**Kick-off: electric press cylinder**

A start-up that builds oil-free assembly presses needs an electric press cylinder, a linear actuator driven by a servo motor. It will press bearings and bushes into housings. The first four presses must reach users in nine months, followed by 40 cylinders a year.

**Work**
- Push 217 kN, peak 260 kN; pull 100 kN.
- Stroke 450 mm, speed 100 mm/s. Pressing is slow and fast travel is light, so full force and full speed meet only briefly.
- Carry a 50 kg tool and hold it when power fails.
- Repeat the stopping depth within 0.05 mm.
- Last one million pressings, each with 20 mm at full force.

**Press and surroundings**
- The press plate has a 225 mm register bore and six M20 bolts on a 262 mm circle. The tool takes an M60 x 3 male thread.
- The rod points down or lies level.
- Behind the plate there is room for 2,050 mm. Nothing may stand more than 240 mm from the axis.
- At most 350 kg, lifted lying down by the workshop crane.
- Indoors, 5 to 40 °C, IP44. No oil or coolant lines.
- 400 V three-phase, motor power up to 33 kW. The servo drive stands in the press's cabinet.

**Money and making**
- Works cost: €20,000 without the drive.
- We are a machining shop. We can't cut large end threads on work longer than 600 mm, and we can't grind gear teeth. At this volume, no tool may cost more than a simple die or pattern.

The designer's answer:

**What the press asks**

The worst push is 260 kN, and it must return to the press plate through every joint. One million pressings of 20 mm make 20 km under load. The two space limits settle the layout, and the shop's limits settle the joints.

**Design decisions**

1. **Motor in line with the rod.** A motor beside the barrel would shorten the unit. But a 90 mm barrel radius plus a 200 mm wide motor reaches 290 mm from the axis, and 240 is allowed.

2. **A planetary roller screw, 60 x 10.** A ball screw carries on fewer contact points, so it would need a larger screw and nut, and a wider barrel. The roller screw's 780 kN static rating is three times the peak, in a nut 120 mm across. It is bought complete, which also suits the nine months.

3. **One 5:1 planetary stage.** At 70% efficiency, 217 kN needs 217,000 x 0.01 / (2π x 0.7) = 493 N m at the screw. A direct motor of the same diameter would need a stack of about 1,600 mm instead of 340, far beyond the room behind the plate. With 18, 27 and 72 teeth the motor needs 99 N m and gives 105. At 3,000 rpm the rod moves 100 mm/s. The peak takes 120 N m (264 kN) and the pull 46 N m (101 kN).

4. **Gears left as hobbed and hardened.** We can't grind flanks, and a bought precision gearbox would strain the cost. Teeth thinned by 0.1 mm give about 20 arcmin at the carrier, which is 0.01 mm at the rod.

5. **Thrust stays out of the gearbox.** Three angular contact bearings, 60 x 170 x 39, hold the screw: two against the push, one against the pull. The pair is rated 510 kN, so (510/217)³ gives 13 million turns. A jaw coupling behind them passes torque only. Its spider is rated 655 N m against a 600 N m peak.

6. **Barrel joined by screws.** Threaded ends would be neat, but the barrel is 680 mm long. Instead, 22 M8 screws at each end hold the gland holder and the collar, and both centre in the honed bore. The flange is clamped between holder and barrel. The screws' preload is at least 400 kN against 260. At the tapped ends the S355 tube carries 260,000 / 6,400 = 41 MPa. Eight M12 screws join the collar to the C45 bearing housing.

7. **A hollow rod that can't turn.** The rod is chromed S355 tube, 130 mm outside, and the screw runs inside it. At the twelve tapped holes the peak gives 260,000 / 4,760 = 55 MPa. Two bronze blocks on the piston slide in grooves along the barrel. At 600 N m each takes 600 / (2 x 0.077) = 3.9 kN, about 15 MPa on its side. Rubber buffers wait 5 mm beyond each end of the stroke.

8. **Fan cooling.** Liquid cooling would bring back the hoses that the customer wants to lose. A finned aluminium profile holds the bought stator, and a cowl guides a 140 mm fan's air along it. The same profile, cut to 94 mm, houses brake and encoder, which saves a die.

9. **A stator that may lose its grip.** It is shrunk 0.1 mm tight. Aluminium outgrows steel by about 11.5 millionths per kelvin, so the grip is gone after 0.1 / (150 x 11.5e-6) = 58 K, near 80 °C. Two pins then take its torque, and a third carries it when the rod points down.

10. **Aluminium only where no thrust passes.** Gearbox cover, adapter, motor flange and rear shield carry torque and weight, so 6061 saves mass there. Collar, housing, rear plate and gearbox nose are C45.

11. **Holding and position.** Rod and tool, about 98 kg, need only 0.3 N m at the motor; the spring brake gives 32. A multi-turn absolute encoder keeps the position without power, so the rod never has to seek a stop.

12. **Cables at the rear only.** Two sealed ducts lead from motor and brake housing into one terminal box. Power enters at M50, signals at an M23 connector, brake and fan supply at M20. No cable moves with the rod.

13. **Two eyes for one hook.** Lugs on the cowl would stand at the signal connector, so their slings would need a spreader. Instead the second M16 eye goes into the top of the bearing housing, 920 mm behind the press plate. With the rod in, the centre of gravity lies at about 780 mm, so this eye takes 300 x (780 - 20) / (920 - 20) = 253 kg; it may carry 500 at up to 45°. The front sling is the longer one. A set screw closes the hole when the eye is out.

**Making**

- Turned: gland, holder, collar, housing, rod cap and piston parts. The barrel is bought honed and the rod ground; both are sawn, trued and tapped. Then the barrel's two grooves are broached and the rod is chromed.
- Turned, then milled or drilled: tip guide, outer spacer, coupling hubs, planet carrier and cheek, rear plate, gearbox nose, cover and adapter, motor flange, rear shield and end cover.
- Turned only: bronze bush, inner spacer, seal sleeve, end washers and cable ducts.
- Milled: front flange from plate, box lid and slide blocks.
- Hobbed and hardened: sun and planets, in 16MnCr5. The ring gear is broached 42CrMo4 with round roots for hardening; if its broach costs more than a simple die, the teeth must be shaped instead.
- Extruded: motor frame, brake housing and cowl, from two dies.
- Sand cast: terminal box. Laser cut: fan guard and the cowl's face, which is welded on. Cut from sheet: buffers and lid gasket.
- Bought: roller screw, bearings, stator and rotor, brake, encoder, fan, coupling spider, seals and fasteners.

**Assembly and service**

1. Key the roller nut into the piston; fit guide bands and blocks.
2. Screw rod and piston head together, thread them into the piston, and clamp the nut from behind.
3. Fit tip bearing and rod cap, slide the barrel on, and screw on the collar.
4. Load the bearings into the housing, bolt it to the collar and tighten the locknut.
5. Fit the first coupling hub, then flange, gland holder, rod seal and gland.
6. Build the gearbox with its rear plate and bolt it on.
7. Build the motor from front to rear, passing the leads up their ducts before each end is closed.
8. Bolt the motor on, clamp the sun gear through the side hole, set zero and the winding's temperature limit, and set the force limits on a load cell.

For a new rod seal, take off the tool, loosen the gland's set screw and unscrew the gland. It passes over the 129.9 mm rod cap, and the barrel stays shut. The grease port meets the piston's hole 287 mm into the stroke.

**Check against the brief**

| Target | Verdict |
|---|---|
| 217 kN push, 260 peak, 100 pull | By calculation 231, 264 and 101 kN, but at an assumed 70% efficiency; under 66% the rated push is missed, so the load cell must prove it before release |
| 450 mm, 100 mm/s | Met: 450 mm, with 5 more before each buffer; 3,000 / 60 / 5 x 10 = 100 mm/s |
| Hold a 50 kg tool | Met: 0.3 N m needed at the motor, 32 in the brake |
| Depth within 0.05 mm | Missed where the force varies; the gears use 0.01, and the barrel alone stretches 217,000 x 680 / (210,000 x 7,500) = 0.09 mm at full force, so the force must repeat too, and from one press fit to the next it doesn't. Before release, a linear scale on the tool, read from the press's table because the press's frame stretches too, must show the drive the true depth, at the cost of the scale and its cable; to be tested with it |
| One million pressings (2 million turns) | To be tested; the screw's life must be worked out from its maker's dynamic rating, the gears' from their tooth stresses |
| Plate and tool interfaces | Met: 225 mm spigot, six 22 mm holes on 262 mm, M60 x 3 male |
| 2,050 mm behind the plate | Met: 1,827 over the guard's screws |
| 240 mm from the axis | Met: about 215 at the lid's screws |
| 350 kg, lifted lying down | To be tested; estimated at 270 to 300 kg, hung from two M16 eyes, one in the flange's rim and one on the bearing housing |
| Rod down or level | Met: level, 300 x 9.81 x 0.78 = 2,300 N m adds 2.7 kN to a barrel screw's 11.8 at the peak, against 18 of preload; the housing's M12 side taps can take a rear support |
| IP44, 40 °C | To be tested on the closed housings; the cowl's air slots stay open, so the fan behind them must be ordered splash-proof, which its data don't show |
| First four in nine months | To be tested against the delivery of screw, motor and dies |
| 400 V, 33 kW, no fluid lines | Met at the rated 105 N m and 3,000 rpm (105 x 314 = 33.0 kW); the peak's 120 N m must stay below 2,600 rpm |
| €20,000 | Not costed; quotes and shop hours for 40 a year must be added up first. Unground gears, bought tubes, the shared profile and the cast box serve it |

**Weak spots still open**

- The brake holds rod and tool, not a pressing load. If power fails under force the rod can spring back; the customer must say whether press and work can bear that.
- The coupling has only 9% in hand at the peak, before heat and shock. Its maker must confirm it with both, or the next size goes in.
- The bronze blocks slide under load, so their wear needs watching, and must be worked out over the 20 km.
- Full torque at full speed would overheat the frame if held, so the drive cuts the torque on the winding's PT1000. The limit is still to be found in a heat run before release.

The model doesn't have the linear scale yet: its seats on the tool and the press's table, and its input at the drive, must first be worked out with the customer.

design.py (build123d, millimetres) builds the pieces and their assembly, and ends with product, the parts list, where each made piece names the folder of its shop programs. Its other words: bodies: what moves as one, the first standing still; joins: how the copies of a body hold; joints: a tree, each at 0 in the pose drawn; stops: copies that meet at the end of a range; couples: gears, screws, belts and cables; cables: drawn only; order: each copy with the way it comes from, and how far; show: about six seconds of the product at work; stands: false if it is held, hung or bolted down; mounted: what a wall, door or bench holds; planet: wheels on a carrier; carries: the load of its use; yearly: how many are made in a year; spec: the ratings, loads, sizes and flows of such a product; drives: what moves each axis; tools: tool points with their payload; unit: two parts of one bought reducer or screw; tolerances: datums, sizes and fits that matter, by piece. Part 1 of 4:

FILE: design.py
"""In-line servo press cylinder, size 150: roller screw, 5:1 planetary stage, fan-cooled brushless motor."""
import math
from typing import NamedTuple

from build123d import *


# Pieces that stand on the axis are built along their own z, front face at 0, own y upward.
# X_... is where that front face stands, measured from the face that bolts to the press.
# Screws are class 12.9, the zinc-plated ones 8.8. They and the piston's threads take medium thread locker; the gland takes none.
# 42CrMo4 is bought quenched and tempered, the barrel's tube ready honed and the rod's ready ground. Joint faces take flange sealant; the gearbox is greased for life.

# ---------------------------------------------------------------- ratings and fits
STROKE, OVERTRAVEL = 450, 5
LEAD = 10
THRUST, PEAK_THRUST, PULL = 217000, 260000, 100000
MOTOR_TORQUE, MOTOR_RPM = 105, 3000
FIT = 0.05  # pilots and slip fits, off the shaft
PRESS = 0.08
TIGHT = 0.03  # a bore that grips a bearing's ring, cup or pin
JOURNAL = 0.02  # m5, over a bearing's bore; half of it is k5. Bearings on such a seat have C3 clearance
SQUEEZE = 0.3  # of a rubber lip or seat, on the diameter
EDGE = 0.5  # lead-in on every turned edge
BREAK = 0.3  # on the mouths of holes that a hand meets
PITCH = {2.5: 0.45, 3: 0.5, 4: 0.7, 5: 0.8, 6: 1, 8: 1.25, 10: 1.5, 12: 1.75, 16: 2}
CLEAR = {3: 3.4, 4: 4.5, 5: 5.5, 6: 6.6, 8: 9, 10: 11, 12: 13.5}
HEAD = {2.5: 4.5, 3: 5.5, 4: 7, 5: 8.5, 6: 10, 8: 13, 10: 16, 12: 18}  # ISO 4762
SOCKET = {2.5: 2, 3: 2.5, 4: 3, 5: 4, 6: 5, 8: 6, 10: 8, 12: 10}
SUNK_HEAD = 2.24  # ISO 10642, times the thread
G1_4, G3_8, G1_2 = (13.157, 1.337), (16.662, 1.337), (20.955, 1.814)  # ISO 228 pipe threads


class Holes(NamedTuple):
    """Like holes. Each place lies on the face that they enter, its z pointing out; depth counts from the counterbore's floor."""
    places: list
    d: float
    depth: float
    pitch: float = 0
    through: bool = False
    counterbore: tuple = (0, 0)
    countersink: float = 0
    reamed: bool = False
    broken: float = 0

    @property
    def core(self):
        return round((self.d - self.pitch) * 10 + 0.01) / 10 if self.d - self.pitch < 13 else round((self.d - self.pitch) * 4) / 4

    @property
    def drilled(self):
        return self.depth if self.through else self.depth + 3 * self.pitch

    @property
    def seats(self):
        return [place * Pos(0, 0, -self.counterbore[1]) for place in self.places]


class Groove(NamedTuple):
    floor: float
    mouth: float
    start: float
    end: float


class Thread(NamedTuple):
    d: float
    pitch: float
    start: float
    end: float
    male: bool = True


class Bearing(NamedTuple):
    bore: float
    outer: float
    width: float
    ball: float
    balls: int
    circle: float
    angular: bool = False


class Circlip(NamedTuple):
    """DIN 471: the groove's floor and width, the ring's thickness and its width opposite the gap, a lug's height and width, plier holes, fitted gap."""
    groove: float
    slot: float
    t: float
    back: float
    lug: float
    wide: float
    hole: float
    gap: float


def polar(radius, angle):
    return radius * math.cos(math.radians(angle)), radius * math.sin(math.radians(angle))


def on_face(points, z, out=1):
    """Places on a face square to z that looks to the rear (1) or to the front (-1)."""
    return [Location((x, y, z), (0 if out > 0 else 180, 0, 0)) for x, y in points]


def bolt_circle(pcd, count, z, out=1, start=0):
    return on_face([polar(pcd / 2, start + 360 * k / count) for k in range(count)], z, out)


def radial(radius, angle, z, offset=0):
    """A place that looks away from the axis; 90 degrees is up, 180 the near side."""
    return Rot(0, 0, angle) * Location((radius, offset, z), (0, 90, 0))


def corners(x, y):
    return [(x, y), (-x, y), (-x, -y), (x, -y)]


def tapped(places, d, depth, **more):
    return Holes(places, d, depth, PITCH[d], **more)


def clearance(places, d, thickness, sunk=0, **more):
    return Holes(places, CLEAR[d], thickness - sunk, through=True, counterbore=(HEAD[d] + 1, sunk) if sunk else (0, 0), **more)


def countersunk(places, d, thickness):
    return Holes(places, CLEAR[d], thickness, through=True, countersink=round(SUNK_HEAD * d, 2))


def steps(*rows, inside=False, edge=EDGE):
    """Outline (radius, z) of a turned face from rows (diameter, length, front chamfer, rear chamfer); a chamfer may be (across, along)."""
    way, points, z = -1 if inside else 1, [], 0
    for k, (d, length, *given) in enumerate(rows):
        for end, chamfer_size in zip((0, 1), (*given, edge, edge)):
            other = k + 2 * end - 1
            rise = way * (d - rows[other][0]) / 2 if 0 <= other < len(rows) else math.inf
            across, along = chamfer_size if isinstance(chamfer_size, tuple) else (min(chamfer_size, rise / 2),) * 2
            at = z + end * length
            corner = [(d / 2 - way * across, at), (d / 2, at + (1 - 2 * end) * along)] if across > 0 else [(d / 2, at)]
            points += corner[::-1] if end else corner
        z += length
    return [p for k, p in enumerate(points) if k == 0 or math.dist(p, points[k - 1]) > 1e-6]


def bores(*rows, edge=EDGE):
    return steps(*rows, inside=True, edge=edge)


def length_of(outline):
    return outline[-1][1]


# ---------------------------------------------------------------- barrel, flange and collar
BORE = 150
HONED = 0.06  # over size: the guide bands' play
BARREL_D = 180
# Flange and collar are screwed to the end faces of the barrel, which is too long for the lathe to thread, and centre in its honed bore
BARREL_PCD, BARREL_PITCH_ANGLE, BARREL_TAP = 165, 15, 21
TRACK_W, TRACK_R, TRACK_ANGLES = 20, 81, (90, 270)  # two grooves that keep the piston from turning and let air past it
BARREL_SCREW_AT = [polar(BARREL_PCD / 2, a) for a in range(0, 360, BARREL_PITCH_ANGLE) if a not in TRACK_ANGLES]
HOLDER_SCREW, BARREL_SCREW = (8, 70), (8, 40)  # 22 at each end, tightened to 40 N m: 400 kN of preload at the least
FLANGE_D, FLANGE_T = 304, 40
AXIS_HEIGHT = FLANGE_D / 2
SPIGOT_D, SPIGOT_L = 225, 16  # locates in the press frame
FLANGE_L = SPIGOT_L + FLANGE_T
FLANGE_PCD, FLANGE_HOLE = 262, 22  # six M20 bolts
HOLDER_D = 182
FLANGE_RECESS_D, FLANGE_RECESS, FLANGE_BORE = HOLDER_D + 0.4, 10, BORE + 0.1  # one for the gland holder, one for the barrel, both free
FLANGE_WEB = FLANGE_L - 2 * FLANGE_RECESS
FLANGE_EDGE = 1
X_FLANGE = -SPIGOT_L
FLANGE_OUT = steps((SPIGOT_D, SPIGOT_L), (FLANGE_D, FLANGE_T), edge=FLANGE_EDGE)
FLANGE_IN = bores((FLANGE_RECESS_D, FLANGE_RECESS), (FLANGE_BORE, FLANGE_WEB, EDGE, 0), (FLANGE_RECESS_D, FLANGE_RECESS))
FLANGE_BOLTS = Holes(bolt_circle(FLANGE_PCD, 6, SPIGOT_L, -1), FLANGE_HOLE, FLANGE_T, through=True, countersink=FLANGE_HOLE + 2 * EDGE)
FLANGE_BOLT_EXITS = FLANGE_BOLTS._replace(places=[place * Location((0, 0, -FLANGE_T), (180, 0, 0)) for place in FLANGE_BOLTS.places], depth=1)
FLANGE_HOLES = clearance(on_face(BARREL_SCREW_AT, FLANGE_RECESS, -1), HOLDER_SCREW[0], FLANGE_WEB)
EYE_THREAD, EYE_SHANK = 16, 27  # a DIN 580 lifting eye
EYE_TAP = EYE_SHANK + 3 * PITCH[EYE_THREAD]  # the thread runs past the shank's end, and the eye's collar seats
FLANGE_EYE = tapped([radial(FLANGE_D / 2, 90, SPIGOT_L + FLANGE_T / 2)], EYE_THREAD, EYE_TAP, counterbore=(38, 1.5))

HOUSING_D = 228
X_BARREL, X_BARREL_END = FLANGE_T - FLANGE_RECESS, 710
BARREL_L = X_BARREL_END - X_BARREL
BARREL_WALL = (BARREL_D - BORE) / 2
VENT_X, VENT_ANGLE = (78, 566), 20
GREASE_PORT_X = 319
BARREL_IN = bores((BORE + HONED, BARREL_L, (0.4, 3), (0.4, 3)))
BARREL_TAPS = tapped(on_face(BARREL_SCREW_AT, 0, -1) + on_face(BARREL_SCREW_AT, BARREL_L), BARREL_SCREW[0], BARREL_TAP)
BARREL_VENTS = Holes([radial(BARREL_D / 2, 90 + a, x - X_BARREL) for x in VENT_X for a in (-VENT_ANGLE, VENT_ANGLE)], G1_4[0], BARREL_WALL + 1, G1_4[1], through=True)
BARREL_PORT = Holes([radial(BARREL_D / 2, 180, GREASE_PORT_X - X_BARREL)], G3_8[0], BARREL_WALL + 1, G3_8[1], through=True)

# the collar closes the barrel and clamps the thrust bearings' outer rings
COLLAR_T = 27
COLLAR_NOSE, COLLAR_PILOT_D, COLLAR_PILOT = 7, 184, 4  # into the barrel and into the housing
NIP = 0.02  # the pilot's face is ground to suit the set of bearings
COLLAR_PCD, COLLAR_SCREWS, COLLAR_SCREW = 204, 8, (12, 45)
DOWEL = (8, 24)  # ISO 2338
DOWEL_EYE = DOWEL[0] + 0.1  # for a dowel's free end: the pilot centres the joint, and the dowels only clock it
DOWEL_AT = [polar(COLLAR_PCD / 2, a) for a in (22.5, 292.5)]  # uneven, so that the housing fits one way only
REAR_BUFFER, BUFFER_SEAT, SCREW_WAY = (126, 86, 10), 2, 84  # outside, bore, thickness; the bores pass the screw's shoulder
SEAL_80, SEAL_50, SEAL_40 = (80, 100, 10), (50, 72, 8), (40, 62, 7)  # DIN 3760
SEAL_80_SEAT = SEAL_80[2] + 1
X_COLLAR = X_BARREL_END - COLLAR_NOSE
COLLAR_L = COLLAR_NOSE + COLLAR_T + COLLAR_PILOT + NIP
COLLAR_OUT = steps((BORE - FIT, COLLAR_NOSE), (HOUSING_D, COLLAR_T, 1), (COLLAR_PILOT_D - FIT, COLLAR_PILOT + NIP))
COLLAR_IN = bores((REAR_BUFFER[0] + 0.4, BUFFER_SEAT), (SCREW_WAY, COLLAR_L - BUFFER_SEAT - SEAL_80_SEAT), (SEAL_80[1], SEAL_80_SEAT))
COLLAR_HOLES = clearance(bolt_circle(COLLAR_PCD, COLLAR_SCREWS, COLLAR_NOSE, -1), COLLAR_SCREW[0], COLLAR_T, sunk=13, broken=BREAK)
COLLAR_BARREL_HOLES = clearance(on_face(BARREL_SCREW_AT, COLLAR_L), BARREL_SCREW[0], COLLAR_L - COLLAR_NOSE, sunk=9)
COLLAR_DOWELS = Holes(on_face(DOWEL_AT, COLLAR_NOSE + COLLAR_T), DOWEL_EYE, DOWEL[1] / 2 + 1, reamed=True)

# ---------------------------------------------------------------- gland
ROD_D = 130
ROD_PLAY = 0.1
SEAL_D, SEAL_W, WIPER_LIP = 142, 7, 5
CUP_SQUEEZE = 0.4  # of each of the rod seal's lips
BUSH_D, BUSH_L = 140, 50
GLAND_THREAD, GLAND_SOCKET, THREAD_RELIEF = (148, 1.5), 13, 3
HOLDER_HEAD, HOLDER_LIP = 24, 9  # the lip carries the front buffer
HOLDER_L = GLAND_SOCKET + SEAL_W + BUSH_L + HOLDER_LIP
X_HOLDER = X_FLANGE + FLANGE_RECESS - HOLDER_HEAD
HOLDER_OUT = steps((HOLDER_D, HOLDER_HEAD), (BORE - FIT, HOLDER_L - HOLDER_HEAD))  # one pilot for flange and barrel
HOLDER_IN = bores((GLAND_THREAD[0], GLAND_SOCKET), (SEAL_D, SEAL_W), (BUSH_D, BUSH_L), (ROD_D + 1, HOLDER_LIP))
HOLDER_RELIEF = Groove(GLAND_THREAD[0] + 1, GLAND_THREAD[0], GLAND_SOCKET - THREAD_RELIEF, GLAND_SOCKET)
HOLDER_THREAD = Thread(*GLAND_THREAD, 0, HOLDER_RELIEF.start, male=False)
HOLDER_HOLES = clearance(on_face(BARREL_SCREW_AT, 0, -1), HOLDER_SCREW[0], HOLDER_HEAD, sunk=8.5)
GLAND_LOCK = (5, 16)  # a set screw from below
HOLDER_LOCK_TAP = tapped([radial(HOLDER_D / 2, 270, 6)], GLAND_LOCK[0], (HOLDER_D - GLAND_THREAD[0]) / 2 + 0.5, through=True)

# the gland carries only the wiper, and unscrews for a new rod seal
GLAND_D, GLAND_HEAD, GLAND_NECK = 178, 5, GLAND_SOCKET - 0.5
GLAND_L = GLAND_HEAD + GLAND_NECK
X_GLAND = X_HOLDER - GLAND_HEAD
GLAND_OUT = steps((GLAND_D, GLAND_HEAD, 3.5), (GLAND_THREAD[0], GLAND_NECK))
GLAND_IN = bores((SEAL_D, SEAL_W), (ROD_D + 0.6, GLAND_L - SEAL_W))
GLAND_RELIEF = Groove(GLAND_THREAD[0] - 2, GLAND_THREAD[0], GLAND_HEAD, GLAND_HEAD + THREAD_RELIEF)
GLAND_MALE = Thread(*GLAND_THREAD, GLAND_RELIEF.end, GLAND_L)
GLAND_PINS = Holes(on_face([polar(81, a) for a in (-67.5, -7.5)], 0, -1), 6, GLAND_HEAD, through=True)  # for a face spanner, low on the far side
X_BUSH = X_HOLDER + GLAND_SOCKET + SEAL_W
BUSH_OUT = steps((BUSH_D + PRESS, BUSH_L))
BUSH_BORE = ROD_D + 0.06  # pressing it in and the rod's chrome leave 0.09 of play
BUSH_IN = bores((BUSH_BORE, BUSH_L))
BUSH_GROOVES = [Groove(ROD_D + 2, BUSH_BORE, z, z + 4) for z in (13, 33)]  # hold grease
FRONT_BUFFER = (148, 132, 8)  # outside, bore, thickness
X_FRONT_BUFFER = X_HOLDER + HOLDER_L

# ---------------------------------------------------------------- rod and piston
ROD_WALL = 15
ROD_BORE = ROD_D - 2 * ROD_WALL + 0.2
X_ROD, ROD_L = -97, 609
ROD_PCD, CAP_SCREWS, PISTON_SCREWS = 114, 8, 12
CAP_SCREW, PISTON_SCREW = (8, 30), (8, 40)  # the cap's eight bear 284 kN, more than the drive gives
ROD_OUT = steps((ROD_D - ROD_PLAY, ROD_L, (0.4, 5), 0))
ROD_TAPS = tapped(bolt_circle(ROD_PCD, CAP_SCREWS, 0, -1) + bolt_circle(ROD_PCD, PISTON_SCREWS, ROD_L), CAP_SCREW[0], 21)

STUD, STUD_L = (60, 3), 76  # M60 x 3 for the press tool
CAP_T, CAP_PILOT = 21, 10
X_CAP = X_ROD - CAP_T - STUD_L
CAP_OUT = steps((STUD[0], STUD_L, 2), (ROD_D - ROD_PLAY, CAP_T), (ROD_BORE - FIT, CAP_PILOT))
CAP_RELIEF = Groove(55.5, STUD[0], STUD_L - 6, STUD_L)
CAP_THREAD = Thread(*STUD, 0, CAP_RELIEF.start)
CAP_HOLES = clearance(bolt_circle(ROD_PCD, CAP_SCREWS, STUD_L, -1), CAP_SCREW[0], CAP_T, sunk=8.5, broken=0.2)

# everything from here to the housing is inside the barrel
PISTON_D, PISTON_THREAD = 149, (135, 2)
NUT_D, NUT_L = 120, 130
HEAD_PILOT, HEAD_T, HEAD_SCREWED = 8, 10, 20
HEAD_L = HEAD_PILOT + HEAD_T + HEAD_SCREWED
X_HEAD = X_ROD + ROD_L - HEAD_PILOT
HEAD_OUT = steps((ROD_BORE - FIT, HEAD_PILOT), (PISTON_D, HEAD_T), (PISTON_THREAD[0], HEAD_SCREWED, 0, 1))
HEAD_IN = bores((64, HEAD_L))
HEAD_RELIEF = Groove(132, PISTON_THREAD[0], HEAD_PILOT + HEAD_T, HEAD_PILOT + HEAD_T + 4)
HEAD_THREAD = Thread(*PISTON_THREAD, HEAD_RELIEF.end, HEAD_L)
HEAD_HOLES = clearance(bolt_circle(ROD_PCD, PISTON_SCREWS, HEAD_L), PISTON_SCREW[0], HEAD_T + HEAD_SCREWED, sunk=8.5)
HEAD_PINS = Holes([radial(PISTON_D / 2, a, HEAD_PILOT + HEAD_T / 2) for a in (45, 135, 225, 315)], 6, 8)  # for a hook spanner

X_NUT = X_HEAD + HEAD_L
X_PISTON = X_NUT - HEAD_SCREWED
RING_L = 18
PISTON_L = HEAD_SCREWED + NUT_L + RING_L
PISTON_MOUTH = 22
PISTON_OUT = steps((PISTON_D, PISTON_L))
PISTON_IN = bores((PISTON_THREAD[0], PISTON_MOUTH), (NUT_D, PISTON_L - 2 * PISTON_MOUTH), (PISTON_THREAD[0], PISTON_MOUTH))
PISTON_RELIEFS = [Groove(PISTON_THREAD[0] + 1, PISTON_THREAD[0], z, z + 4) for z in (PISTON_MOUTH - 4, PISTON_L - PISTON_MOUTH)]
PISTON_THREADS = [Thread(*PISTON_THREAD, 0, PISTON_RELIEFS[0].start, False), Thread(*PISTON_THREAD, PISTON_RELIEFS[1].end, PISTON_L, False)]
BAND_W, BAND_T = 25, 1.5
PISTON_GROOVES = [Groove(BORE - 2 * BAND_T, PISTON_D, z, z + BAND_W + 0.2) for z in (24, PISTON_L - 24 - BAND_W - 0.2)]
NUT_KEY = (10, 8, 63, 5)  # DIN 6885: wide, high, long, depth in the shaft
NUT_KEYWAY = NUT_D / 2 + 3.3
BLOCK_L, BLOCK_FLOOR, BLOCK_CORNER = 60, 70.5, 6
BLOCK_W, BLOCK_H = TRACK_W - 0.1, TRACK_R - 1.3 - BLOCK_FLOOR
BLOCK_SCREW, BLOCK_SPAN = (5, 12), 32
BLOCK_PLACES = [radial(BLOCK_FLOOR, a, PISTON_L / 2) for a in TRACK_ANGLES]
BLOCK_HOLES = clearance(on_face([(-BLOCK_SPAN / 2, 0), (BLOCK_SPAN / 2, 0)], BLOCK_H), BLOCK_SCREW[0], BLOCK_H, sunk=5.5)
PISTON_TAPS = tapped([place * Pos(s * BLOCK_SPAN / 2, 0, 0) for place in BLOCK_PLACES for s in (-1, 1)], BLOCK_SCREW[0], 11, through=True)
PISTON_GREASE = Holes([radial(PISTON_D / 2, 180, PISTON_L / 2)], 6, 15, through=True)  # meets the barrel's side port 287 into the stroke

X_RING = X_NUT + NUT_L
RING_OUT = steps((PISTON_THREAD[0], RING_L), edge=1)
RING_IN = bores((SCREW_WAY, RING_L))
RING_THREAD = Thread(*PISTON_THREAD, 0, RING_L)
RING_PINS = Holes(bolt_circle(116, 4, RING_L), 8, 8)

# ---------------------------------------------------------------- roller screw and its bearings
SCREW_D, ROLLERS = 60, 9
ROLLER_D = SCREW_D / 3  # five starts
ROLLER_CIRCLE = SCREW_D + ROLLER_D
NUT_WIPER, CAGE_T, TIMING_W, TIMING_D = 2, 7, 12, 104
ROLLER_PIN = 10
THRUST_BEARING = Bearing(60, 170, 39, 28.6, 12, 118, angular=True)  # 60TAF17, Ca 315 kN; the two against the push have 510 kN, and outlast the screw
BEARING_6206, BEARING_6208, BEARING_6210 = Bearing(30, 62, 16, 9.5, 9, 46), Bearing(40, 80, 18, 12, 9, 60), Bearing(50, 90, 20, 12.7, 10, 70)
TIP_STOP, LOCKNUT = (35, 1.5, 52, 12), (60, 2, 80, 18)  # thread, pitch, outside, length
X_TIP_BEARING = 16  # the piston head stays clear of the tip guide even on a flattened buffer
X_SCREW = X_TIP_BEARING - TIP_STOP[3] - 2
BORE_CLIP_SLOT = 2.65  # DIN 472 for 80
BORE_CLIP_T = 2.5  # ring thickness
BORE_CLIP_LUG = 8.5  # height of the lugs, across the ring
BORE_CLIP_B = 7  # ring's width opposite the gap
BORE_CLIP_HOLE = 3  # plier holes
BORE_CLIP_GROOVE = 83.5  # groove diameter
BORE_CLIP_GAP = 10.0  # gap between the lugs, fitted
GUIDE_MOUTH, GUIDE_LIP, GUIDE_SEAT = 8, 4, BEARING_6208.outer - TIGHT
GUIDE_OUT = steps((ROD_BORE - ROD_PLAY, GUIDE_MOUTH + BEARING_6208.width + GUIDE_LIP), edge=1)
GUIDE_IN = bores((GUIDE_SEAT, GUIDE_MOUTH + BEARING_6208.width), (72, GUIDE_LIP))
GUIDE_CLIP_GROOVE = Groove(BORE_CLIP_GROOVE, GUIDE_SEAT, GUIDE_MOUTH - BORE_CLIP_SLOT, GUIDE_MOUTH)
GUIDE_VENTS = Holes(bolt_circle(90, 4, 0, -1), 4, length_of(GUIDE_OUT), through=True)

# ---------------------------------------------------------------- bearing housing
HOUSING_L, PORT_X = 240, 796
X_HOUSING = X_BARREL_END + COLLAR_T
X_PLATE_FACE = X_HOUSING + HOUSING_L
HOUSING_RECESS, SPACER_W = COLLAR_PILOT + 1, 6
X_THRUST = X_HOUSING + COLLAR_PILOT
X_SPACER = X_THRUST + THRUST_BEARING.width
X_SLEEVE = X_SPACER + SPACER_W + 2 * THRUST_BEARING.width
HOUSING_WALL, COUPLING_ROOM = SEAL_80_SEAT + 2, 150  # the wall takes the press load
PLATE_SCREW = (10, 35)
MOUNT_X, MOUNT_Z, MOUNT_FLOOR = (796, 823, 930, 957), 50, 95  # tapped pads for feet or trunnions
HOUSING_OUT = steps((HOUSING_D, HOUSING_L))
HOUSING_IN = bores((COLLAR_PILOT_D, HOUSING_RECESS), (THRUST_BEARING.outer, X_SLEEVE - X_HOUSING - HOUSING_RECESS, 1), (96, HOUSING_WALL - SEAL_80_SEAT, 0), (SEAL_80[1], SEAL_80_SEAT),
                   (COUPLING_ROOM, X_PLATE_FACE - X_SLEEVE - HOUSING_WALL))
HOUSING_GROOVE = Groove(THRUST_BEARING.outer + 3, THRUST_BEARING.outer, X_SPACER + 1 - X_HOUSING, PORT_X + 3 - X_HOUSING)  # leads grease from the port to the spacer
HOUSING_STRETCH = Holes(bolt_circle(COLLAR_PCD, COLLAR_SCREWS, 0, -1), CLEAR[COLLAR_SCREW[0]], 11)  # gives the collar screws 25 of free length
HOUSING_COLLAR_TAPS = tapped(HOUSING_STRETCH.places, COLLAR_SCREW[0], HOUSING_STRETCH.depth + 23)
HOUSING_DOWELS = Holes(on_face(DOWEL_AT, 0, -1), DOWEL[0], DOWEL[1] / 2, reamed=True)
HOUSING_PLATE_TAPS = tapped(bolt_circle(COLLAR_PCD, COLLAR_SCREWS, HOUSING_L), PLATE_SCREW[0], 22)
HOUSING_MOUNTS = tapped([radial(HOUSING_D / 2, a, x - X_HOUSING, z) for a in (0, 180) for x in MOUNT_X for z in (-MOUNT_Z, MOUNT_Z)], 12, 12, counterbore=(22, HOUSING_D / 2 - MOUNT_FLOOR))
X_EYE, EYE_PLUG = 920, (EYE_THREAD, 16)  # behind the centre of gravity, which lies at about 780; a set screw closes the hole when the eye is out
HOUSING_EYE = tapped([radial(HOUSING_D / 2, 90, X_EYE - X_HOUSING)], EYE_THREAD, (HOUSING_D - COUPLING_ROOM) / 2, through=True, counterbore=(38, 2))
HOUSING_PORT = Holes([radial(HOUSING_D / 2, 90, PORT_X - X_HOUSING)], G1_2[0], 15.5, G1_2[1], counterbore=(42, 2))
HOUSING_DUCT = Holes(HOUSING_PORT.places, 5, (HOUSING_D - THRUST_BEARING.outer) / 2 + 1, through=True)

OUTER_SPACER_OUT, OUTER_SPACER_IN = steps((THRUST_BEARING.outer - 2 * FIT, SPACER_W)), bores((148, SPACER_W))
OUTER_SPACER_GROOVE = Groove(THRUST_BEARING.outer - 3, THRUST_BEARING.outer, 1.5, SPACER_W - 1.5)
OUTER_SPACER_DUCTS = Holes([radial(OUTER_SPACER_GROOVE.floor / 2, a, SPACER_W / 2) for a in (0, 90, 180, 270)], 2.5, 10, through=True)
INNER_SPACER_OUT, INNER_SPACER_IN = steps((88, SPACER_W)), bores((THRUST_BEARING.bore + FIT, SPACER_W))
SLEEVE_L = HOUSING_WALL
SLEEVE_OUT, SLEEVE_IN = steps((SEAL_80[0], SLEEVE_L), edge=1), bores((THRUST_BEARING.bore + FIT, SLEEVE_L))
X_LOCKNUT = X_SLEEVE + SLEEVE_L

# ---------------------------------------------------------------- jaw coupling
DRIVE_D, DRIVE_KEY, DRIVE_KEYWAY = 45, (14, 9, 36, 5.5), 26.3  # DIN 6885 AB, two to a hub, in seats that are open at the shaft's end
DRIVE_SEATS = [radial(DRIVE_D / 2 - DRIVE_KEY[3], a, 0) for a in (0, 180)]  # about a shaft's end that looks to the rear
HUB_D, HUB_GAP, SPIDER_W, SPIDER_BORE = 105, 28, 21, 51  # jaw coupling size 48
TOOTH_AT, TOOTH_T, FLANK_R, NUB_D = 42, 19, 20, 5  # the spider's barrel-shaped teeth, and the nubs that keep it off the hubs
HUB_L, JAW_L, JAW_BORE, JAWS = 37, (HUB_GAP + SPIDER_W) / 2, 64, 4
JAW_AT = 90 / JAWS
JAW_GAP_ANGLES = [JAW_AT + 360 / JAWS * (k + 0.5) for k in range(JAWS)]
DRIVE_L = HUB_L - 0.5
X_HUB = X_LOCKNUT + LOCKNUT[3] + 1
X_HUB_END = X_HUB + 2 * HUB_L + HUB_GAP
HUB_OUT, HUB_IN = steps((HUB_D, HUB_L + JAW_L)), bores((DRIVE_D, HUB_L), (JAW_BORE, JAW_L))
END_WASHER_T, END_SCREW = 8, (10, 25)
END_WASHER_OUT = steps((SPIDER_BORE - 1, END_WASHER_T))
END_WASHER_HOLE = countersunk(on_face([(0, 0)], 0, -1), END_SCREW[0], END_WASHER_T)
END_TAP = 23

PLATE_T, PLATE_PILOT, NOSE_PILOT_D = 27, 4, 110
GEAR_PCD, NOSE_SCREW, GEAR_SCREW = 128, (8, 45), (8, 80)
GEAR_DOWEL_AT = [polar(66, a) for a in (32, 212)]  # back up the screws, whose grip takes the ring gear's torque to the plate
X_PLATE = X_PLATE_FACE - PLATE_PILOT
X_GEARBOX = X_PLATE_FACE + PLATE_T
PLATE_OUT = steps((COUPLING_ROOM - FIT, PLATE_PILOT), (HOUSING_D, PLATE_T, EDGE, 1))
PLATE_IN = bores((NOSE_PILOT_D, PLATE_PILOT + PLATE_T))
PLATE_HOLES = clearance(bolt_circle(COLLAR_PCD, COLLAR_SCREWS, PLATE_PILOT + PLATE_T), PLATE_SCREW[0], PLATE_T, sunk=11, broken=BREAK)
PLATE_GEAR_HOLES = clearance(bolt_circle(GEAR_PCD, 4, 0, -1, 45), NOSE_SCREW[0], PLATE_PILOT + PLATE_T)
PLATE_DOWELS = Holes(on_face(GEAR_DOWEL_AT, PLATE_PILOT + PLATE_T), DOWEL_EYE, DOWEL[1] / 2 + 1, reamed=True)

# ---------------------------------------------------------------- planetary stage
MODULE, SUN_TEETH, PLANET_TEETH, PLANETS, BACKLASH = 1.5, 18, 27, 3, 0.1
RING_TEETH = SUN_TEETH + 2 * PLANET_TEETH
RING_ROOT, ROOT_RADIUS = MODULE * (RING_TEETH / 2 + 1.25), 0.5
RATIO = 1 + RING_TEETH / SUN_TEETH
PLANET_CIRCLE = MODULE * (SUN_TEETH + PLANET_TEETH)
GEAR_SQUARE, GEAR_D, GEAR_PILOT_D, GEAR_PILOT = 130, 148, 116, 3
NOSE_PILOT, NOSE_L, ANNULUS_L, CARRIER_ROOM = 5, 36, 47, 104
X_NOSE = X_GEARBOX - NOSE_PILOT
X_ANNULUS = X_GEARBOX + NOSE_L
X_OUT_BEARING = X_NOSE + 12
NOSE_OUT = steps((NOSE_PILOT_D - FIT, NOSE_PILOT), (GEAR_D, NOSE_L), (GEAR_PILOT_D - 2 * FIT, GEAR_PILOT))
NOSE_IN = bores((SEAL_50[1], SEAL_50[2] + 1), (68, X_OUT_BEARING - X_NOSE - SEAL_50[2] - 1), (BEARING_6210.outer, BEARING_6210.width), (CARRIER_ROOM, X_ANNULUS + GEAR_PILOT - X_OUT_BEARING - BEARING_6210.width))
NOSE_TAPS = tapped(bolt_circle(GEAR_PCD, 4, NOSE_PILOT + NOSE_L, 1, 45), GEAR_SCREW[0], NOSE_L, through=True)
NOSE_DOWELS = Holes(on_face(GEAR_DOWEL_AT, NOSE_PILOT + NOSE_L) + on_face(GEAR_DOWEL_AT, NOSE_PILOT, -1), DOWEL[0], DOWEL[1] / 2, reamed=True)
ANNULUS_DOWELS = PLATE_DOWELS._replace(places=on_face(GEAR_DOWEL_AT, 0, -1))
ANNULUS_OUT = steps((GEAR_D, ANNULUS_L))
ANNULUS_IN = bores((GEAR_PILOT_D, GEAR_PILOT + 1), (MODULE * (RING_TEETH - 2), ANNULUS_L - 2 * GEAR_PILOT - 2), (GEAR_PILOT_D, GEAR_PILOT + 1))
ANNULUS_HOLES = clearance(bolt_circle(GEAR_PCD, 4, ANNULUS_L, 1, 45), GEAR_SCREW[0], ANNULUS_L)

CARRIER_D, CHEEK_T, SHOULDER = 100, 11, (58, 2)
PLANET_W, PLANET_WASHER, PLANET_PIN, NEEDLES = 36, (20, 35, 1), (20, 53), (20, 26, 30)
PLANET_ROOM, SUN_ROOM, PIN_SEAT = 47, 34, 8
POST_L = PLANET_W + 2 * PLANET_WASHER[2] + 0.2
POST_PCD, CHEEK_SCREW = 78, (6, 16)
X_CARRIER = X_HUB_END - DRIVE_L
X_POSTS = X_OUT_BEARING + BEARING_6210.width + SHOULDER[1] + CHEEK_T
X_PLANET = X_POSTS + (POST_L - PLANET_W) / 2
X_CHEEK = X_POSTS + POST_L
CARRIER_L = X_CHEEK - X_CARRIER
CARRIER_JOURNAL, CARRIER_FLOAT = BEARING_6210.bore + JOURNAL, 0.3
CARRIER_OUT = steps((DRIVE_D - 0.02, DRIVE_L), (CARRIER_JOURNAL, X_OUT_BEARING + BEARING_6210.width - X_HUB_END), SHOULDER, (CARRIER_D, CHEEK_T + POST_L))
CARRIER_PINS = Holes(bolt_circle(PLANET_CIRCLE, PLANETS, CARRIER_L - POST_L), PLANET_PIN[0] - TIGHT, 0, counterbore=(PLANET_PIN[0] - TIGHT, PIN_SEAT), reamed=True)
CARRIER_TAPS = tapped(bolt_circle(POST_PCD, PLANETS, CARRIER_L, 1, 180 / PLANETS), CHEEK_SCREW[0], 14)
CARRIER_END_TAP = tapped(on_face([(0, 0)], 0, -1), END_SCREW[0], END_TAP)
CHEEK_OUT = steps((CARRIER_D, CHEEK_T), SHOULDER, (CARRIER_JOURNAL, BEARING_6210.width))
CHEEK_IN = bores((SUN_ROOM, length_of(CHEEK_OUT)))
PIN_EYE, PIN_POSITION = PLANET_PIN[0] + 0.03, 0.015  # the pins are pressed into the carrier and slip into the cheek; each piece's three seats are bored in one set-up
CHEEK_PINS = Holes(bolt_circle(PLANET_CIRCLE, PLANETS, 0, -1), PIN_EYE, 0, counterbore=(PIN_EYE, PIN_SEAT), reamed=True)
CHEEK_HOLES = clearance(bolt_circle(POST_PCD, PLANETS, CHEEK_T, 1, 180 / PLANETS), CHEEK_SCREW[0], CHEEK_T, sunk=6.5)
PLANET_OUT, PLANET_IN = steps((MODULE * (PLANET_TEETH + 2), PLANET_W)), bores((NEEDLES[1] - TIGHT, PLANET_W))
X_CHEEK_BEARING = X_CHEEK + CHEEK_T + SHOULDER[1]

ADAPTER_SQUARE, ADAPTER_D = 172, 215
COVER_L, COVER_CONE, ADAPTER_L = 41, 11, 66
ADAPTER_PILOT_D, ADAPTER_PILOT, PILOT_RELIEF = 90, 4, 0.3  # the pilot's end stays free, and the sun's bearing follows the motor's shaft
ADAPTER_PCD, ADAPTER_SCREW = 108, (8, 45)
MOTOR_PILOT_D, MOTOR_PILOT, MOTOR_PCD, MOTOR_SCREW, MOTOR_SHAFT = 130, 3.5, 190, (10, 35), (32, 58)
X_COVER = X_ANNULUS + ANNULUS_L - GEAR_PILOT
X_ADAPTER = X_COVER + GEAR_PILOT + COVER_L - ADAPTER_PILOT
X_MOTOR = X_ADAPTER + ADAPTER_PILOT + ADAPTER_L
COVER_OUT = steps((GEAR_PILOT_D - 2 * FIT, GEAR_PILOT), (ADAPTER_D, COVER_L, ((ADAPTER_D - ADAPTER_SQUARE) / 2 + 1, COVER_CONE)))
COVER_IN = bores((CARRIER_ROOM, X_CHEEK_BEARING - X_COVER), (BEARING_6210.outer, BEARING_6210.width + CARRIER_FLOAT), (70, X_ADAPTER - PILOT_RELIEF - X_CHEEK_BEARING - BEARING_6210.width - CARRIER_FLOAT),
                 (ADAPTER_PILOT_D, ADAPTER_PILOT + PILOT_RELIEF))
COVER_HOLES = clearance(bolt_circle(GEAR_PCD, 4, GEAR_PILOT + COVER_L, 1, 45), GEAR_SCREW[0], COVER_L, sunk=24)
COVER_TAPS = tapped(bolt_circle(ADAPTER_PCD, 4, GEAR_PILOT + COVER_L), ADAPTER_SCREW[0], 19)
ADAPTER_FLOOR = 32
X_IN_SEAL = X_ADAPTER + ADAPTER_FLOOR - SEAL_50[2] - 1
ADAPTER_OUT = steps((ADAPTER_PILOT_D - 2 * FIT, ADAPTER_PILOT), (ADAPTER_D, ADAPTER_L))
ADAPTER_IN = bores((BEARING_6208.outer, BEARING_6208.width), (68, X_IN_SEAL - X_ADAPTER - BEARING_6208.width), (SEAL_50[1], SEAL_50[2] + 1), (MOTOR_PILOT_D, ADAPTER_PILOT + ADAPTER_L - ADAPTER_FLOOR))
ADAPTER_HOLES = clearance(bolt_circle(ADAPTER_PCD, 4, ADAPTER_FLOOR), ADAPTER_SCREW[0], ADAPTER_FLOOR - ADAPTER_PILOT)
ADAPTER_TAPS = tapped(bolt_circle(MOTOR_PCD, 4, ADAPTER_PILOT + ADAPTER_L, 1, 45), MOTOR_SCREW[0], 20)

SUN_W, CLAMP_D, CLAMP_L, CLAMP_OFFSET, CLAMP_SLIT, CLAMP_SCREW = 37, 68, 22, 24, 4, (10, 25)
X_SUN = X_PLANET
X_CLAMP = X_MOTOR - 8 - CLAMP_L
SUN_L = X_CLAMP + CLAMP_L - X_SUN
SUN_JOURNAL, SUN_SHOULDER = X_ADAPTER - 6 - X_SUN, X_ADAPTER + BEARING_6208.width - X_SUN
CIRCLIP_40, CIRCLIP_25 = Circlip(37.5, 1.85, 1.75, 4.4, 6, 5, 2.5, 5.6), Circlip(23.9, 1.3, 1.2, 3, 4.4, 4, 2, 4.2)
JOURNAL_6208 = BEARING_6208.bore + JOURNAL
SUN_OUT = steps((MODULE * (SUN_TEETH + 2), SUN_JOURNAL), (JOURNAL_6208, SUN_SHOULDER - SUN_JOURNAL), (SEAL_50[0], SUN_L - CLAMP_L - SUN_SHOULDER), (CLAMP_D, CLAMP_L))
SUN_NECK = Groove(22.5, MODULE * (SUN_TEETH + 2), SUN_W, SUN_W + 18)  # the hob runs out here
SUN_CLIP_GROOVE = Groove(CIRCLIP_40.groove, JOURNAL_6208, X_ADAPTER - X_SUN - CIRCLIP_40.slot, X_ADAPTER - X_SUN)
SUN_WAIST = Groove(40, SEAL_50[0], SUN_L - CLAMP_L - 6, SUN_L - CLAMP_L)  # lets the clamp close
SUN_BORE = Holes(on_face([(0, 0)], SUN_L), MOTOR_SHAFT[0], 0, counterbore=(MOTOR_SHAFT[0], X_CLAMP + CLAMP_L - X_MOTOR + MOTOR_SHAFT[1] + 2))
SLIT_L = SUN_L - SUN_WAIST.start - 1
CLAMP_SEAT = 9  # from the slit's middle to the screw's head
CLAMP_HOLE = clearance([radial(CLAMP_SEAT, 0, SUN_L - CLAMP_L / 2, CLAMP_OFFSET)], CLAMP_SCREW[0], CLAMP_SEAT)
CLAMP_TAP = tapped([radial(-CLAMP_SLIT / 2, 0, SUN_L - CLAMP_L / 2, CLAMP_OFFSET)], CLAMP_SCREW[0], 26, through=True)
ACCESS_PLUG = (12, 12)
ADAPTER_ACCESS = tapped([radial(ADAPTER_SQUARE / 2, 0, X_CLAMP + CLAMP_L / 2 - X_ADAPTER, CLAMP_OFFSET)], ACCESS_PLUG[0], 29, through=True)  # far side

# ---------------------------------------------------------------- motor
SHIELD_SQUARE, SHIELD_D, SHIELD_T, SHIELD_SPIGOT = 176, 224, 18, 10
FRAME_SQUARE, FRAME_FLAT, FRAME_CORE, FRAME_BORE, FRAME_L = 174, 104, 162, 150, 438
FIN_T, FIN_ROOT, FINS = 3, 0.8, ((10, 94), (19, 100))  # beside each diagonal: how far off it, and how far out; a motor screw's head passes between the inner two
FLUTE_AT, FLUTE_W, FLUTE_DEEP = 44, 6, 3
TIE_AT, TIE_SLIT, TIE_SCREW, TIE_NOTCH = (31, 81.5), 2, (6, 25), 11
UPRIGHT_TIES, SIDE_TIES = corners(*TIE_AT), corners(*TIE_AT[::-1])
TIES = UPRIGHT_TIES + SIDE_TIES
X_SHIELD = X_MOTOR - MOTOR_PILOT
X_FRAME = X_MOTOR + SHIELD_T
SHIELD_L = MOTOR_PILOT + SHIELD_T + SHIELD_SPIGOT
X_FRONT_BEARING = X_SHIELD + SHIELD_L - BEARING_6208.width
SHIELD_OUT = steps((MOTOR_PILOT_D - 2 * FIT, MOTOR_PILOT), (SHIELD_D, SHIELD_T), (FRAME_BORE - FIT, SHIELD_SPIGOT))
SHIELD_IN = bores((SEAL_40[1], SEAL_40[2] + 1), (58, SHIELD_L - SEAL_40[2] - 1 - BEARING_6208.width), (BEARING_6208.outer, BEARING_6208.width))
SHIELD_HOLES = clearance(bolt_circle(MOTOR_PCD, 4, MOTOR_PILOT + SHIELD_T, 1, 45), MOTOR_SCREW[0], SHIELD_T)
SHIELD_TIES = clearance(on_face(TIES, MOTOR_PILOT + TIE_NOTCH, -1), TIE_SCREW[0], SHIELD_T - TIE_NOTCH)

X_STACK, STACK_L, END_WINDING, SLOTS = 1246, 340, 20, 12
STATOR_BORE, ROTOR_D, MAGNET_T, POLES = 92, 90, 4, 8
STATOR_PRESS, STATOR_PIN, STATOR_PIN_IN = 0.1, (8, 14), 3  # two pins stand this far into notches in the stack: they stop it, and take its torque when the frame is hot
STATOR_PIN_ANGLES = (0, 180)
LOCK_PIN_AT, LOCK_PIN_ANGLE, LOCK_PIN_HOLE = STACK_L - 40, 90, STATOR_PIN[0] + 1  # a third pin follows the stack, into a blind hole, and carries it when the rod points down
STACK_OUT = steps((FRAME_BORE + STATOR_PRESS, STACK_L, (0.5, 2), (0.5, 2)))
FRAME_EDGE = 1
FRAME_IN = bores((FRAME_BORE, FRAME_L), edge=FRAME_EDGE)

# the rear shield is clamped between the frame and the brake housing, a second length of the same profile
REAR_SPIGOT, REAR_FLANGE, END_PILOT, REAR_NOTCH, REAR_SHIELD_SCREW = 7, 12, 3, 7, (6, 20)
END_D = 204  # turned, before the frame's outline is milled
REAR_SHIELD_T = REAR_SPIGOT + REAR_FLANGE + END_PILOT
X_REAR_SHIELD = X_FRAME + FRAME_L - REAR_SPIGOT
BRAKE_D, BRAKE_L, BRAKE_PCD, BRAKE_BORE, BRAKE_TURN, BRAKE_SCREW = 148, 63.9, 132, 25, 15, (6, 75)
BRAKE_FLANGE, BRAKE_DISC, BRAKE_PLATE, BRAKE_GAP, BRAKE_SLEEVE, BRAKE_HUB, BRAKE_HUB_L = 9, 10, 8, 0.3, 11, 42, 25
BRAKE_KEY = (8, 7, 20, 4)
X_BRAKE = X_REAR_SHIELD + REAR_SHIELD_T
X_HUB_CLIP = X_BRAKE + BRAKE_FLANGE + BRAKE_HUB_L
REAR_SHIELD_OUT = steps((FRAME_BORE - FIT, REAR_SPIGOT), (END_D, REAR_FLANGE), (FRAME_BORE - FIT, END_PILOT))
WAVE_OD, WAVE_ID, WAVE_T, WAVE_HIGH = 61.6, 52.3, 0.7, 2.8  # 5.5 high when free; it preloads both bearings and takes up the frame's growth
REAR_SHIELD_IN = bores((BEARING_6206.outer, BEARING_6206.width + WAVE_HIGH), (50, REAR_SHIELD_T - BEARING_6206.width - WAVE_HIGH))
REAR_SHIELD_HOLES = clearance(on_face(UPRIGHT_TIES, REAR_SPIGOT + REAR_FLANGE - REAR_NOTCH), REAR_SHIELD_SCREW[0], REAR_FLANGE - REAR_NOTCH)
REAR_SHIELD_BRAKE_TAPS = tapped(bolt_circle(BRAKE_PCD, 3, REAR_SHIELD_T, 1, BRAKE_TURN), BRAKE_SCREW[0], 14)

ENCODER_D, ENCODER_L, ENCODER_FOOT, ENCODER_STRAP, ENCODER_PLUG = 58, 36, 6, (12, 0.8), (14, 6, 10)  # the strap is its stator coupling
ENCODER_HUB, ENCODER_STUB, ENCODER_GAP = (20, 26), (12, 20), 2  # its hollow shaft, and the rotor's end in it
ENCODER_SCREW, STRAP_SCREW, STRAP_PCD = (5, 20), (3, 6), 68
X_ENCODER = X_BRAKE + BRAKE_L
X_SHAFT, X_SHAFT_END = X_MOTOR - MOTOR_SHAFT[1], X_ENCODER + ENCODER_GAP + ENCODER_STUB[1]
BRAKE_ENCODER_TAPS = tapped(bolt_circle(STRAP_PCD, 2, BRAKE_L), STRAP_SCREW[0], 7)
ROTOR_END_TAP = tapped(on_face([(0, 0)], X_SHAFT_END - X_SHAFT), ENCODER_SCREW[0], 16)
ROTOR_CLIP_GROOVE = Groove(CIRCLIP_25.groove, BRAKE_BORE, X_HUB_CLIP - X_SHAFT, X_HUB_CLIP + CIRCLIP_25.slot - X_SHAFT)

BRAKE_HOUSING_L, END_T, END_COVER_SCREW = 94, 8, (6, 130)
X_BRAKE_HOUSING = X_BRAKE - END_PILOT
X_END_COVER = X_BRAKE_HOUSING + BRAKE_HOUSING_L - END_PILOT
BRAKE_HOUSING_IN = bores((FRAME_BORE, BRAKE_HOUSING_L), edge=FRAME_EDGE)
BRAKE_HOUSING_HOLES = clearance(on_face(SIDE_TIES, BRAKE_HOUSING_L), END_COVER_SCREW[0], BRAKE_HOUSING_L)
REAR_SHIELD_TIES = clearance(on_face(SIDE_TIES, REAR_SPIGOT + REAR_FLANGE), END_COVER_SCREW[0], REAR_FLANGE)
END_BOSS, END_CUP = (74, 10), (64, 16)  # room for the encoder
END_COVER_OUT = steps((FRAME_BORE - FIT, END_PILOT), (END_D, END_T), END_BOSS)
END_COVER_CUP = Holes(on_face([(0, 0)], 0, -1), END_CUP[0], 0, counterbore=END_CUP)
END_COVER_HOLES = clearance(on_face(SIDE_TIES, END_PILOT + END_T), END_COVER_SCREW[0], END_T)
EARTH_SCREW, COVER_EARTH_AT, COVER_EARTH_TURN = (6, 16), (-48, 12), 45
END_COVER_EARTH_TAP = tapped(on_face([COVER_EARTH_AT], 0, -1), EARTH_SCREW[0], END_PILOT + END_T, through=True)

DUCT_X, DUCT_D, DUCT_BORE = (1630, 1740), 25, 19  # power; brake, encoder and earth
POWER_DUCT, BRAKE_DUCT = DUCT_X
X_ENCODER_PLUG = BRAKE_DUCT + 4.5
DUCT_LOW, DUCT_COLLAR, DUCT_HIGH = 9, (29, 12.5), 8  # the collar is shut in between frame and terminal box
DUCT_RING = (21, 2)  # an O-ring in each end, squeezed by a fifth
BOX_SCREW_AT, BOX_SCREW = [(x, y) for x in DUCT_X for y in (-FLUTE_AT, FLUTE_AT)], (6, 35)
FRAME_TAPS = tapped(on_face(TIES, 0, -1) + on_face(TIES, FRAME_L), TIE_SCREW[0], 21)
STATOR_PIN_AT = [(a, STACK_L - STATOR_PIN[0] / 2) for a in STATOR_PIN_ANGLES] + [(LOCK_PIN_ANGLE, LOCK_PIN_AT)]
FRAME_PINS = Holes([radial(FRAME_SQUARE / 2, a, X_STACK + z - X_FRAME) for a, z in STATOR_PIN_AT], STATOR_PIN[0], (FRAME_SQUARE - FRAME_BORE) / 2 + 0.5, through=True, reamed=True)

def box_seat(z):
    """A cable duct's hole, and the taps for the terminal box on both sides of it."""
    return (Holes([radial(FRAME_SQUARE / 2, 90, z)], DUCT_D, 14, through=True, countersink=DUCT_D + 1.5),
            tapped([radial(FRAME_SQUARE / 2 - FLUTE_DEEP, 90, z, y) for y in (-FLUTE_AT, FLUTE_AT)], BOX_SCREW[0], 13))


FRAME_BOX_SEAT, BRAKE_HOUSING_BOX_SEAT = box_seat(POWER_DUCT - X_FRAME), box_seat(BRAKE_DUCT - X_BRAKE_HOUSING)
DUCT_OUT = steps((DUCT_D - 0.2, DUCT_LOW), DUCT_COLLAR, (DUCT_D - 0.2, DUCT_HIGH))
DUCT_IN = bores((DUCT_BORE, length_of(DUCT_OUT)), edge=1)
DUCT_GROOVES = [Groove(DUCT_D - 1.6 * DUCT_RING[1], DUCT_D - 0.2, z - 1.35, z + 1.35) for z in (4, length_of(DUCT_OUT) - 4)]

# ---------------------------------------------------------------- cowl and fan
X_COWL_FACE, COWL_FACE_T, COWL_L = 1394, 2, 424
X_COWL = X_COWL_FACE + COWL_FACE_T
COWL_SQUARE, COWL_FLAT, COWL_WALL, COWL_PLAY = 200, 138, 3, 0.3
SLOT_AT, SLOT_MOUTH, SLOT_LIP, SLOT_W, SLOT_DEEP = FLUTE_AT, 6.2, 2.5, 11, 9
PORT_AT, PORT_BOSS, GUARD_SCREW = 80.5, 10, (5, 16)
NOZZLE = (60, 66)  # the gap at each corner through which the air leaves: where its arc starts, and its crown
FLAT_NOZZLE = (70, 3.5)  # and the gap over each of the frame's flats: wide, high
COWL_TAPS = tapped(on_face(corners(PORT_AT, PORT_AT), COWL_L), GUARD_SCREW[0], 16)
COWL_DUCTS = Holes([radial(COWL_SQUARE / 2, 90, x - X_COWL) for x in DUCT_X], DUCT_COLLAR[0] + 1, COWL_WALL + 1, through=True)
X_FAN_LEADS, FAN_LEAD, FAN_LEAD_AT = 1790, 1.6, 2
COWL_FAN_LEADS = Holes([radial(COWL_SQUARE / 2, 90, X_FAN_LEADS - X_COWL)], 14, COWL_WALL + 1, through=True)
COWL_BOX_HOLES = clearance([radial(COWL_SQUARE / 2, 90, x - X_COWL, y) for x, y in BOX_SCREW_AT], BOX_SCREW[0], (COWL_SQUARE - FRAME_SQUARE) / 2)
X_GUARD, GUARD_T = X_COWL + COWL_L, 2
GUARD_RINGS, GUARD_SLOT, GUARD_SPOKE = range(30, 67, 6), 4, 4  # too narrow for a fingertip
GUARD_SPOKES = 8
FAN_SIDE, FAN_T, FAN_PITCH, FAN_HOLE, FAN_FLANGE, FAN_BORE, FAN_HUB, FAN_BLADES, FAN_STRUT = 140, 38, 124.5, 4.3, 5, 135.6, 62, 5, 4.5
FAN_SCREW, FAN_NUT, FAN_RPM = (4, 12), (7, 3.2), 7600
X_FAN = X_GUARD - FAN_T

# ---------------------------------------------------------------- terminal box
X_BOX, BOX_L, BOX_W, BOX_H, BOX_CORNER = 1709, 216, 160, 90, 8
BOX_WALL, ENTRY_WALL, BOX_FLOOR, BOX_DRAFT, BOX_BOSS = 6, 9, 8, 1.5, 10
LID_L, LID_W, LID_H, LID_T, LID_CORNER = 224, 168, 8, 5.5, 6
GASKET_T, GASKET_GROOVE, LID_LAND = 3, (14, 2.1), 21.5  # the lid's corners seat on the box, and its groove squeezes the foam by 30%
LID_SCREW_AT, LID_SCREW = corners(100, 74), (5, 16)
ENTRY_Z, ENTRY_FACE, ENTRY_TOP = 43, BOX_L / 2 - 3.5, BOX_H - 5  # the whole wall is faced, up to a lip under the lid, and seats plugs and glands
POWER_Y, SPARE_Y, SIGNAL_Y = -35, 22, 56
POWER_PLUG, SMALL_THREAD, SIGNAL_THREAD_L = (50, 1.5, 55), (20, 1.5), 8  # EN 60423 entries M50 and M20
FAN_ENTRY, FAN_ENTRY_L, FAN_ENTRY_AF, FAN_ENTRY_H = (12, 1.5), 7, 15, 21  # M12 cable gland
TERMINALS, TERMINAL_STUDS, TERMINAL_PITCH, TERMINAL_SCREW = (36, 120, 14), 3, 28, (5, 20)
TERMINAL_X, STRIP_X, STRIP_Y, EARTH_AT = -10, 58, 35, (85, -50)
EARTH_BOSS_D, EARTH_BOSS_H, EARTH_BOSS_DRAFT = 16, 6, 5  # faced and left bare; its screw takes the supply's lug on top of the motor's
EARTH_SEAT = BOX_FLOOR + EARTH_BOSS_H
RING_LUG_END, RING_LUG_HEIGHT = 21, 8  # where a winding's lead enters its ring lug
STRIP_POLES = 4  # poles
STRIP_PITCH = 8  # pitch
STRIP_L = 31  # length
STRIP_W = 16.5  # width, along the wires
STRIP_H = 13  # height
STRIP_HOLE = 2.7  # fixing hole between poles
STRIP_TUBE = 4.4  # brass tube diameter
STRIP_BORE = 2.8  # wire hole
STRIP_SCREW = 2.5  # clamp screw thread
STRIP_HEAD = 4.0  # clamp screw's head, slotted, held in its shaft
STRIP_SY = 4.2  # screws from the middle, along the wires
STRIP_FIXING_SCREW = (2.5, 12)
EARTH_LUG_HOLE = 6.4  # hole in the palm
EARTH_LUG_B = 11  # palm width
EARTH_LUG_T = 2.0  # palm thickness
EARTH_LUG_L = 26  # length overall
EARTH_LUG_TUBE = 6.8  # tube diameter
EARTH_LUG_INNER = 4.8  # tube bore
EARTH_LUG_BARREL = 9  # tube length for the crimp
EARTH_LUG_END = EARTH_LUG_L - EARTH_LUG_B / 2
LOCK_WASHER_OD = 11.8  # outer diameter, greatest
LOCK_WASHER_S = 1.6  # thickness, pressed flat
LOCK_WASHER_B = 2.5  # width of the section
TERMINAL_FIXING = [(0, y) for y in (-50, 50)]
STRIP_FIXING = [(0, y) for y in (-STRIP_PITCH, STRIP_PITCH)]
PLUG_NUT, NUT_FACE = (57, 5), BOX_L / 2 - ENTRY_WALL + 1.2  # across flats and thick; its seat on the wall's inside


def entry(y):
    return Location((-ENTRY_FACE, y, ENTRY_Z), (0, -90, 0))


BOX_LID_TAPS = tapped(on_face(LID_SCREW_AT, BOX_H), LID_SCREW[0], 13)
BOX_HOLES = clearance(on_face([(x - X_BOX, y) for x, y in BOX_SCREW_AT], BOX_FLOOR), BOX_SCREW[0], BOX_FLOOR)
BOX_DUCTS = Holes(on_face([(x - X_BOX, 0) for x in DUCT_X], 0, -1), DUCT_D, BOX_FLOOR + 1, through=True, countersink=DUCT_D + 1.5)
BOX_FAN_ENTRY = Holes(on_face([(X_FAN_LEADS - X_BOX, 0)], BOX_FLOOR), FAN_ENTRY[0], BOX_FLOOR, FAN_ENTRY[1], through=True)
BOX_TERMINAL_TAPS = tapped(on_face([(TERMINAL_X + x, y) for x, y in TERMINAL_FIXING], BOX_FLOOR), TERMINAL_SCREW[0], BOX_FLOOR, through=True)
BOX_STRIP_TAPS = tapped(on_face([(STRIP_X + x, STRIP_Y + y) for x, y in STRIP_FIXING], BOX_FLOOR), STRIP_FIXING_SCREW[0], BOX_FLOOR, through=True)
BOX_EARTH_TAP = tapped(on_face([EARTH_AT], EARTH_SEAT), EARTH_SCREW[0], EARTH_SEAT, through=True)
BOX_POWER_ENTRY = Holes([entry(POWER_Y)], POWER_PLUG[0] + 0.5, ENTRY_WALL, through=True)
BOX_NUT_SEAT = Holes([entry(POWER_Y) * Pos(0, 0, NUT_FACE - ENTRY_FACE)], 67, 8, through=True)
BOX_SMALL_ENTRIES = Holes([entry(SPARE_Y), entry(SIGNAL_Y)], SMALL_THREAD[0], 15, SMALL_THREAD[1], through=True)
LID_HOLES = clearance(on_face(LID_SCREW_AT, LID_H), LID_SCREW[0], LID_T)

DOWN = (Align.CENTER, Align.CENTER, Align.MAX)
UP = (Align.CENTER, Align.CENTER, Align.MIN)


# ================================================================ features
def half_section(outside, inside=None):
    inside = inside or [(0, 0), (0, length_of(outside))]
    with BuildSketch(Plane.XZ) as section:
        with BuildLine():
            Polyline(*outside, *inside[::-1], close=True)
        make_face()
    return section.sketch


def ring_section(outside, bore, width, z=0):
    return half_section([(outside / 2, z), (outside / 2, z + width)], [(bore / 2, z), (bore / 2, z + width)])
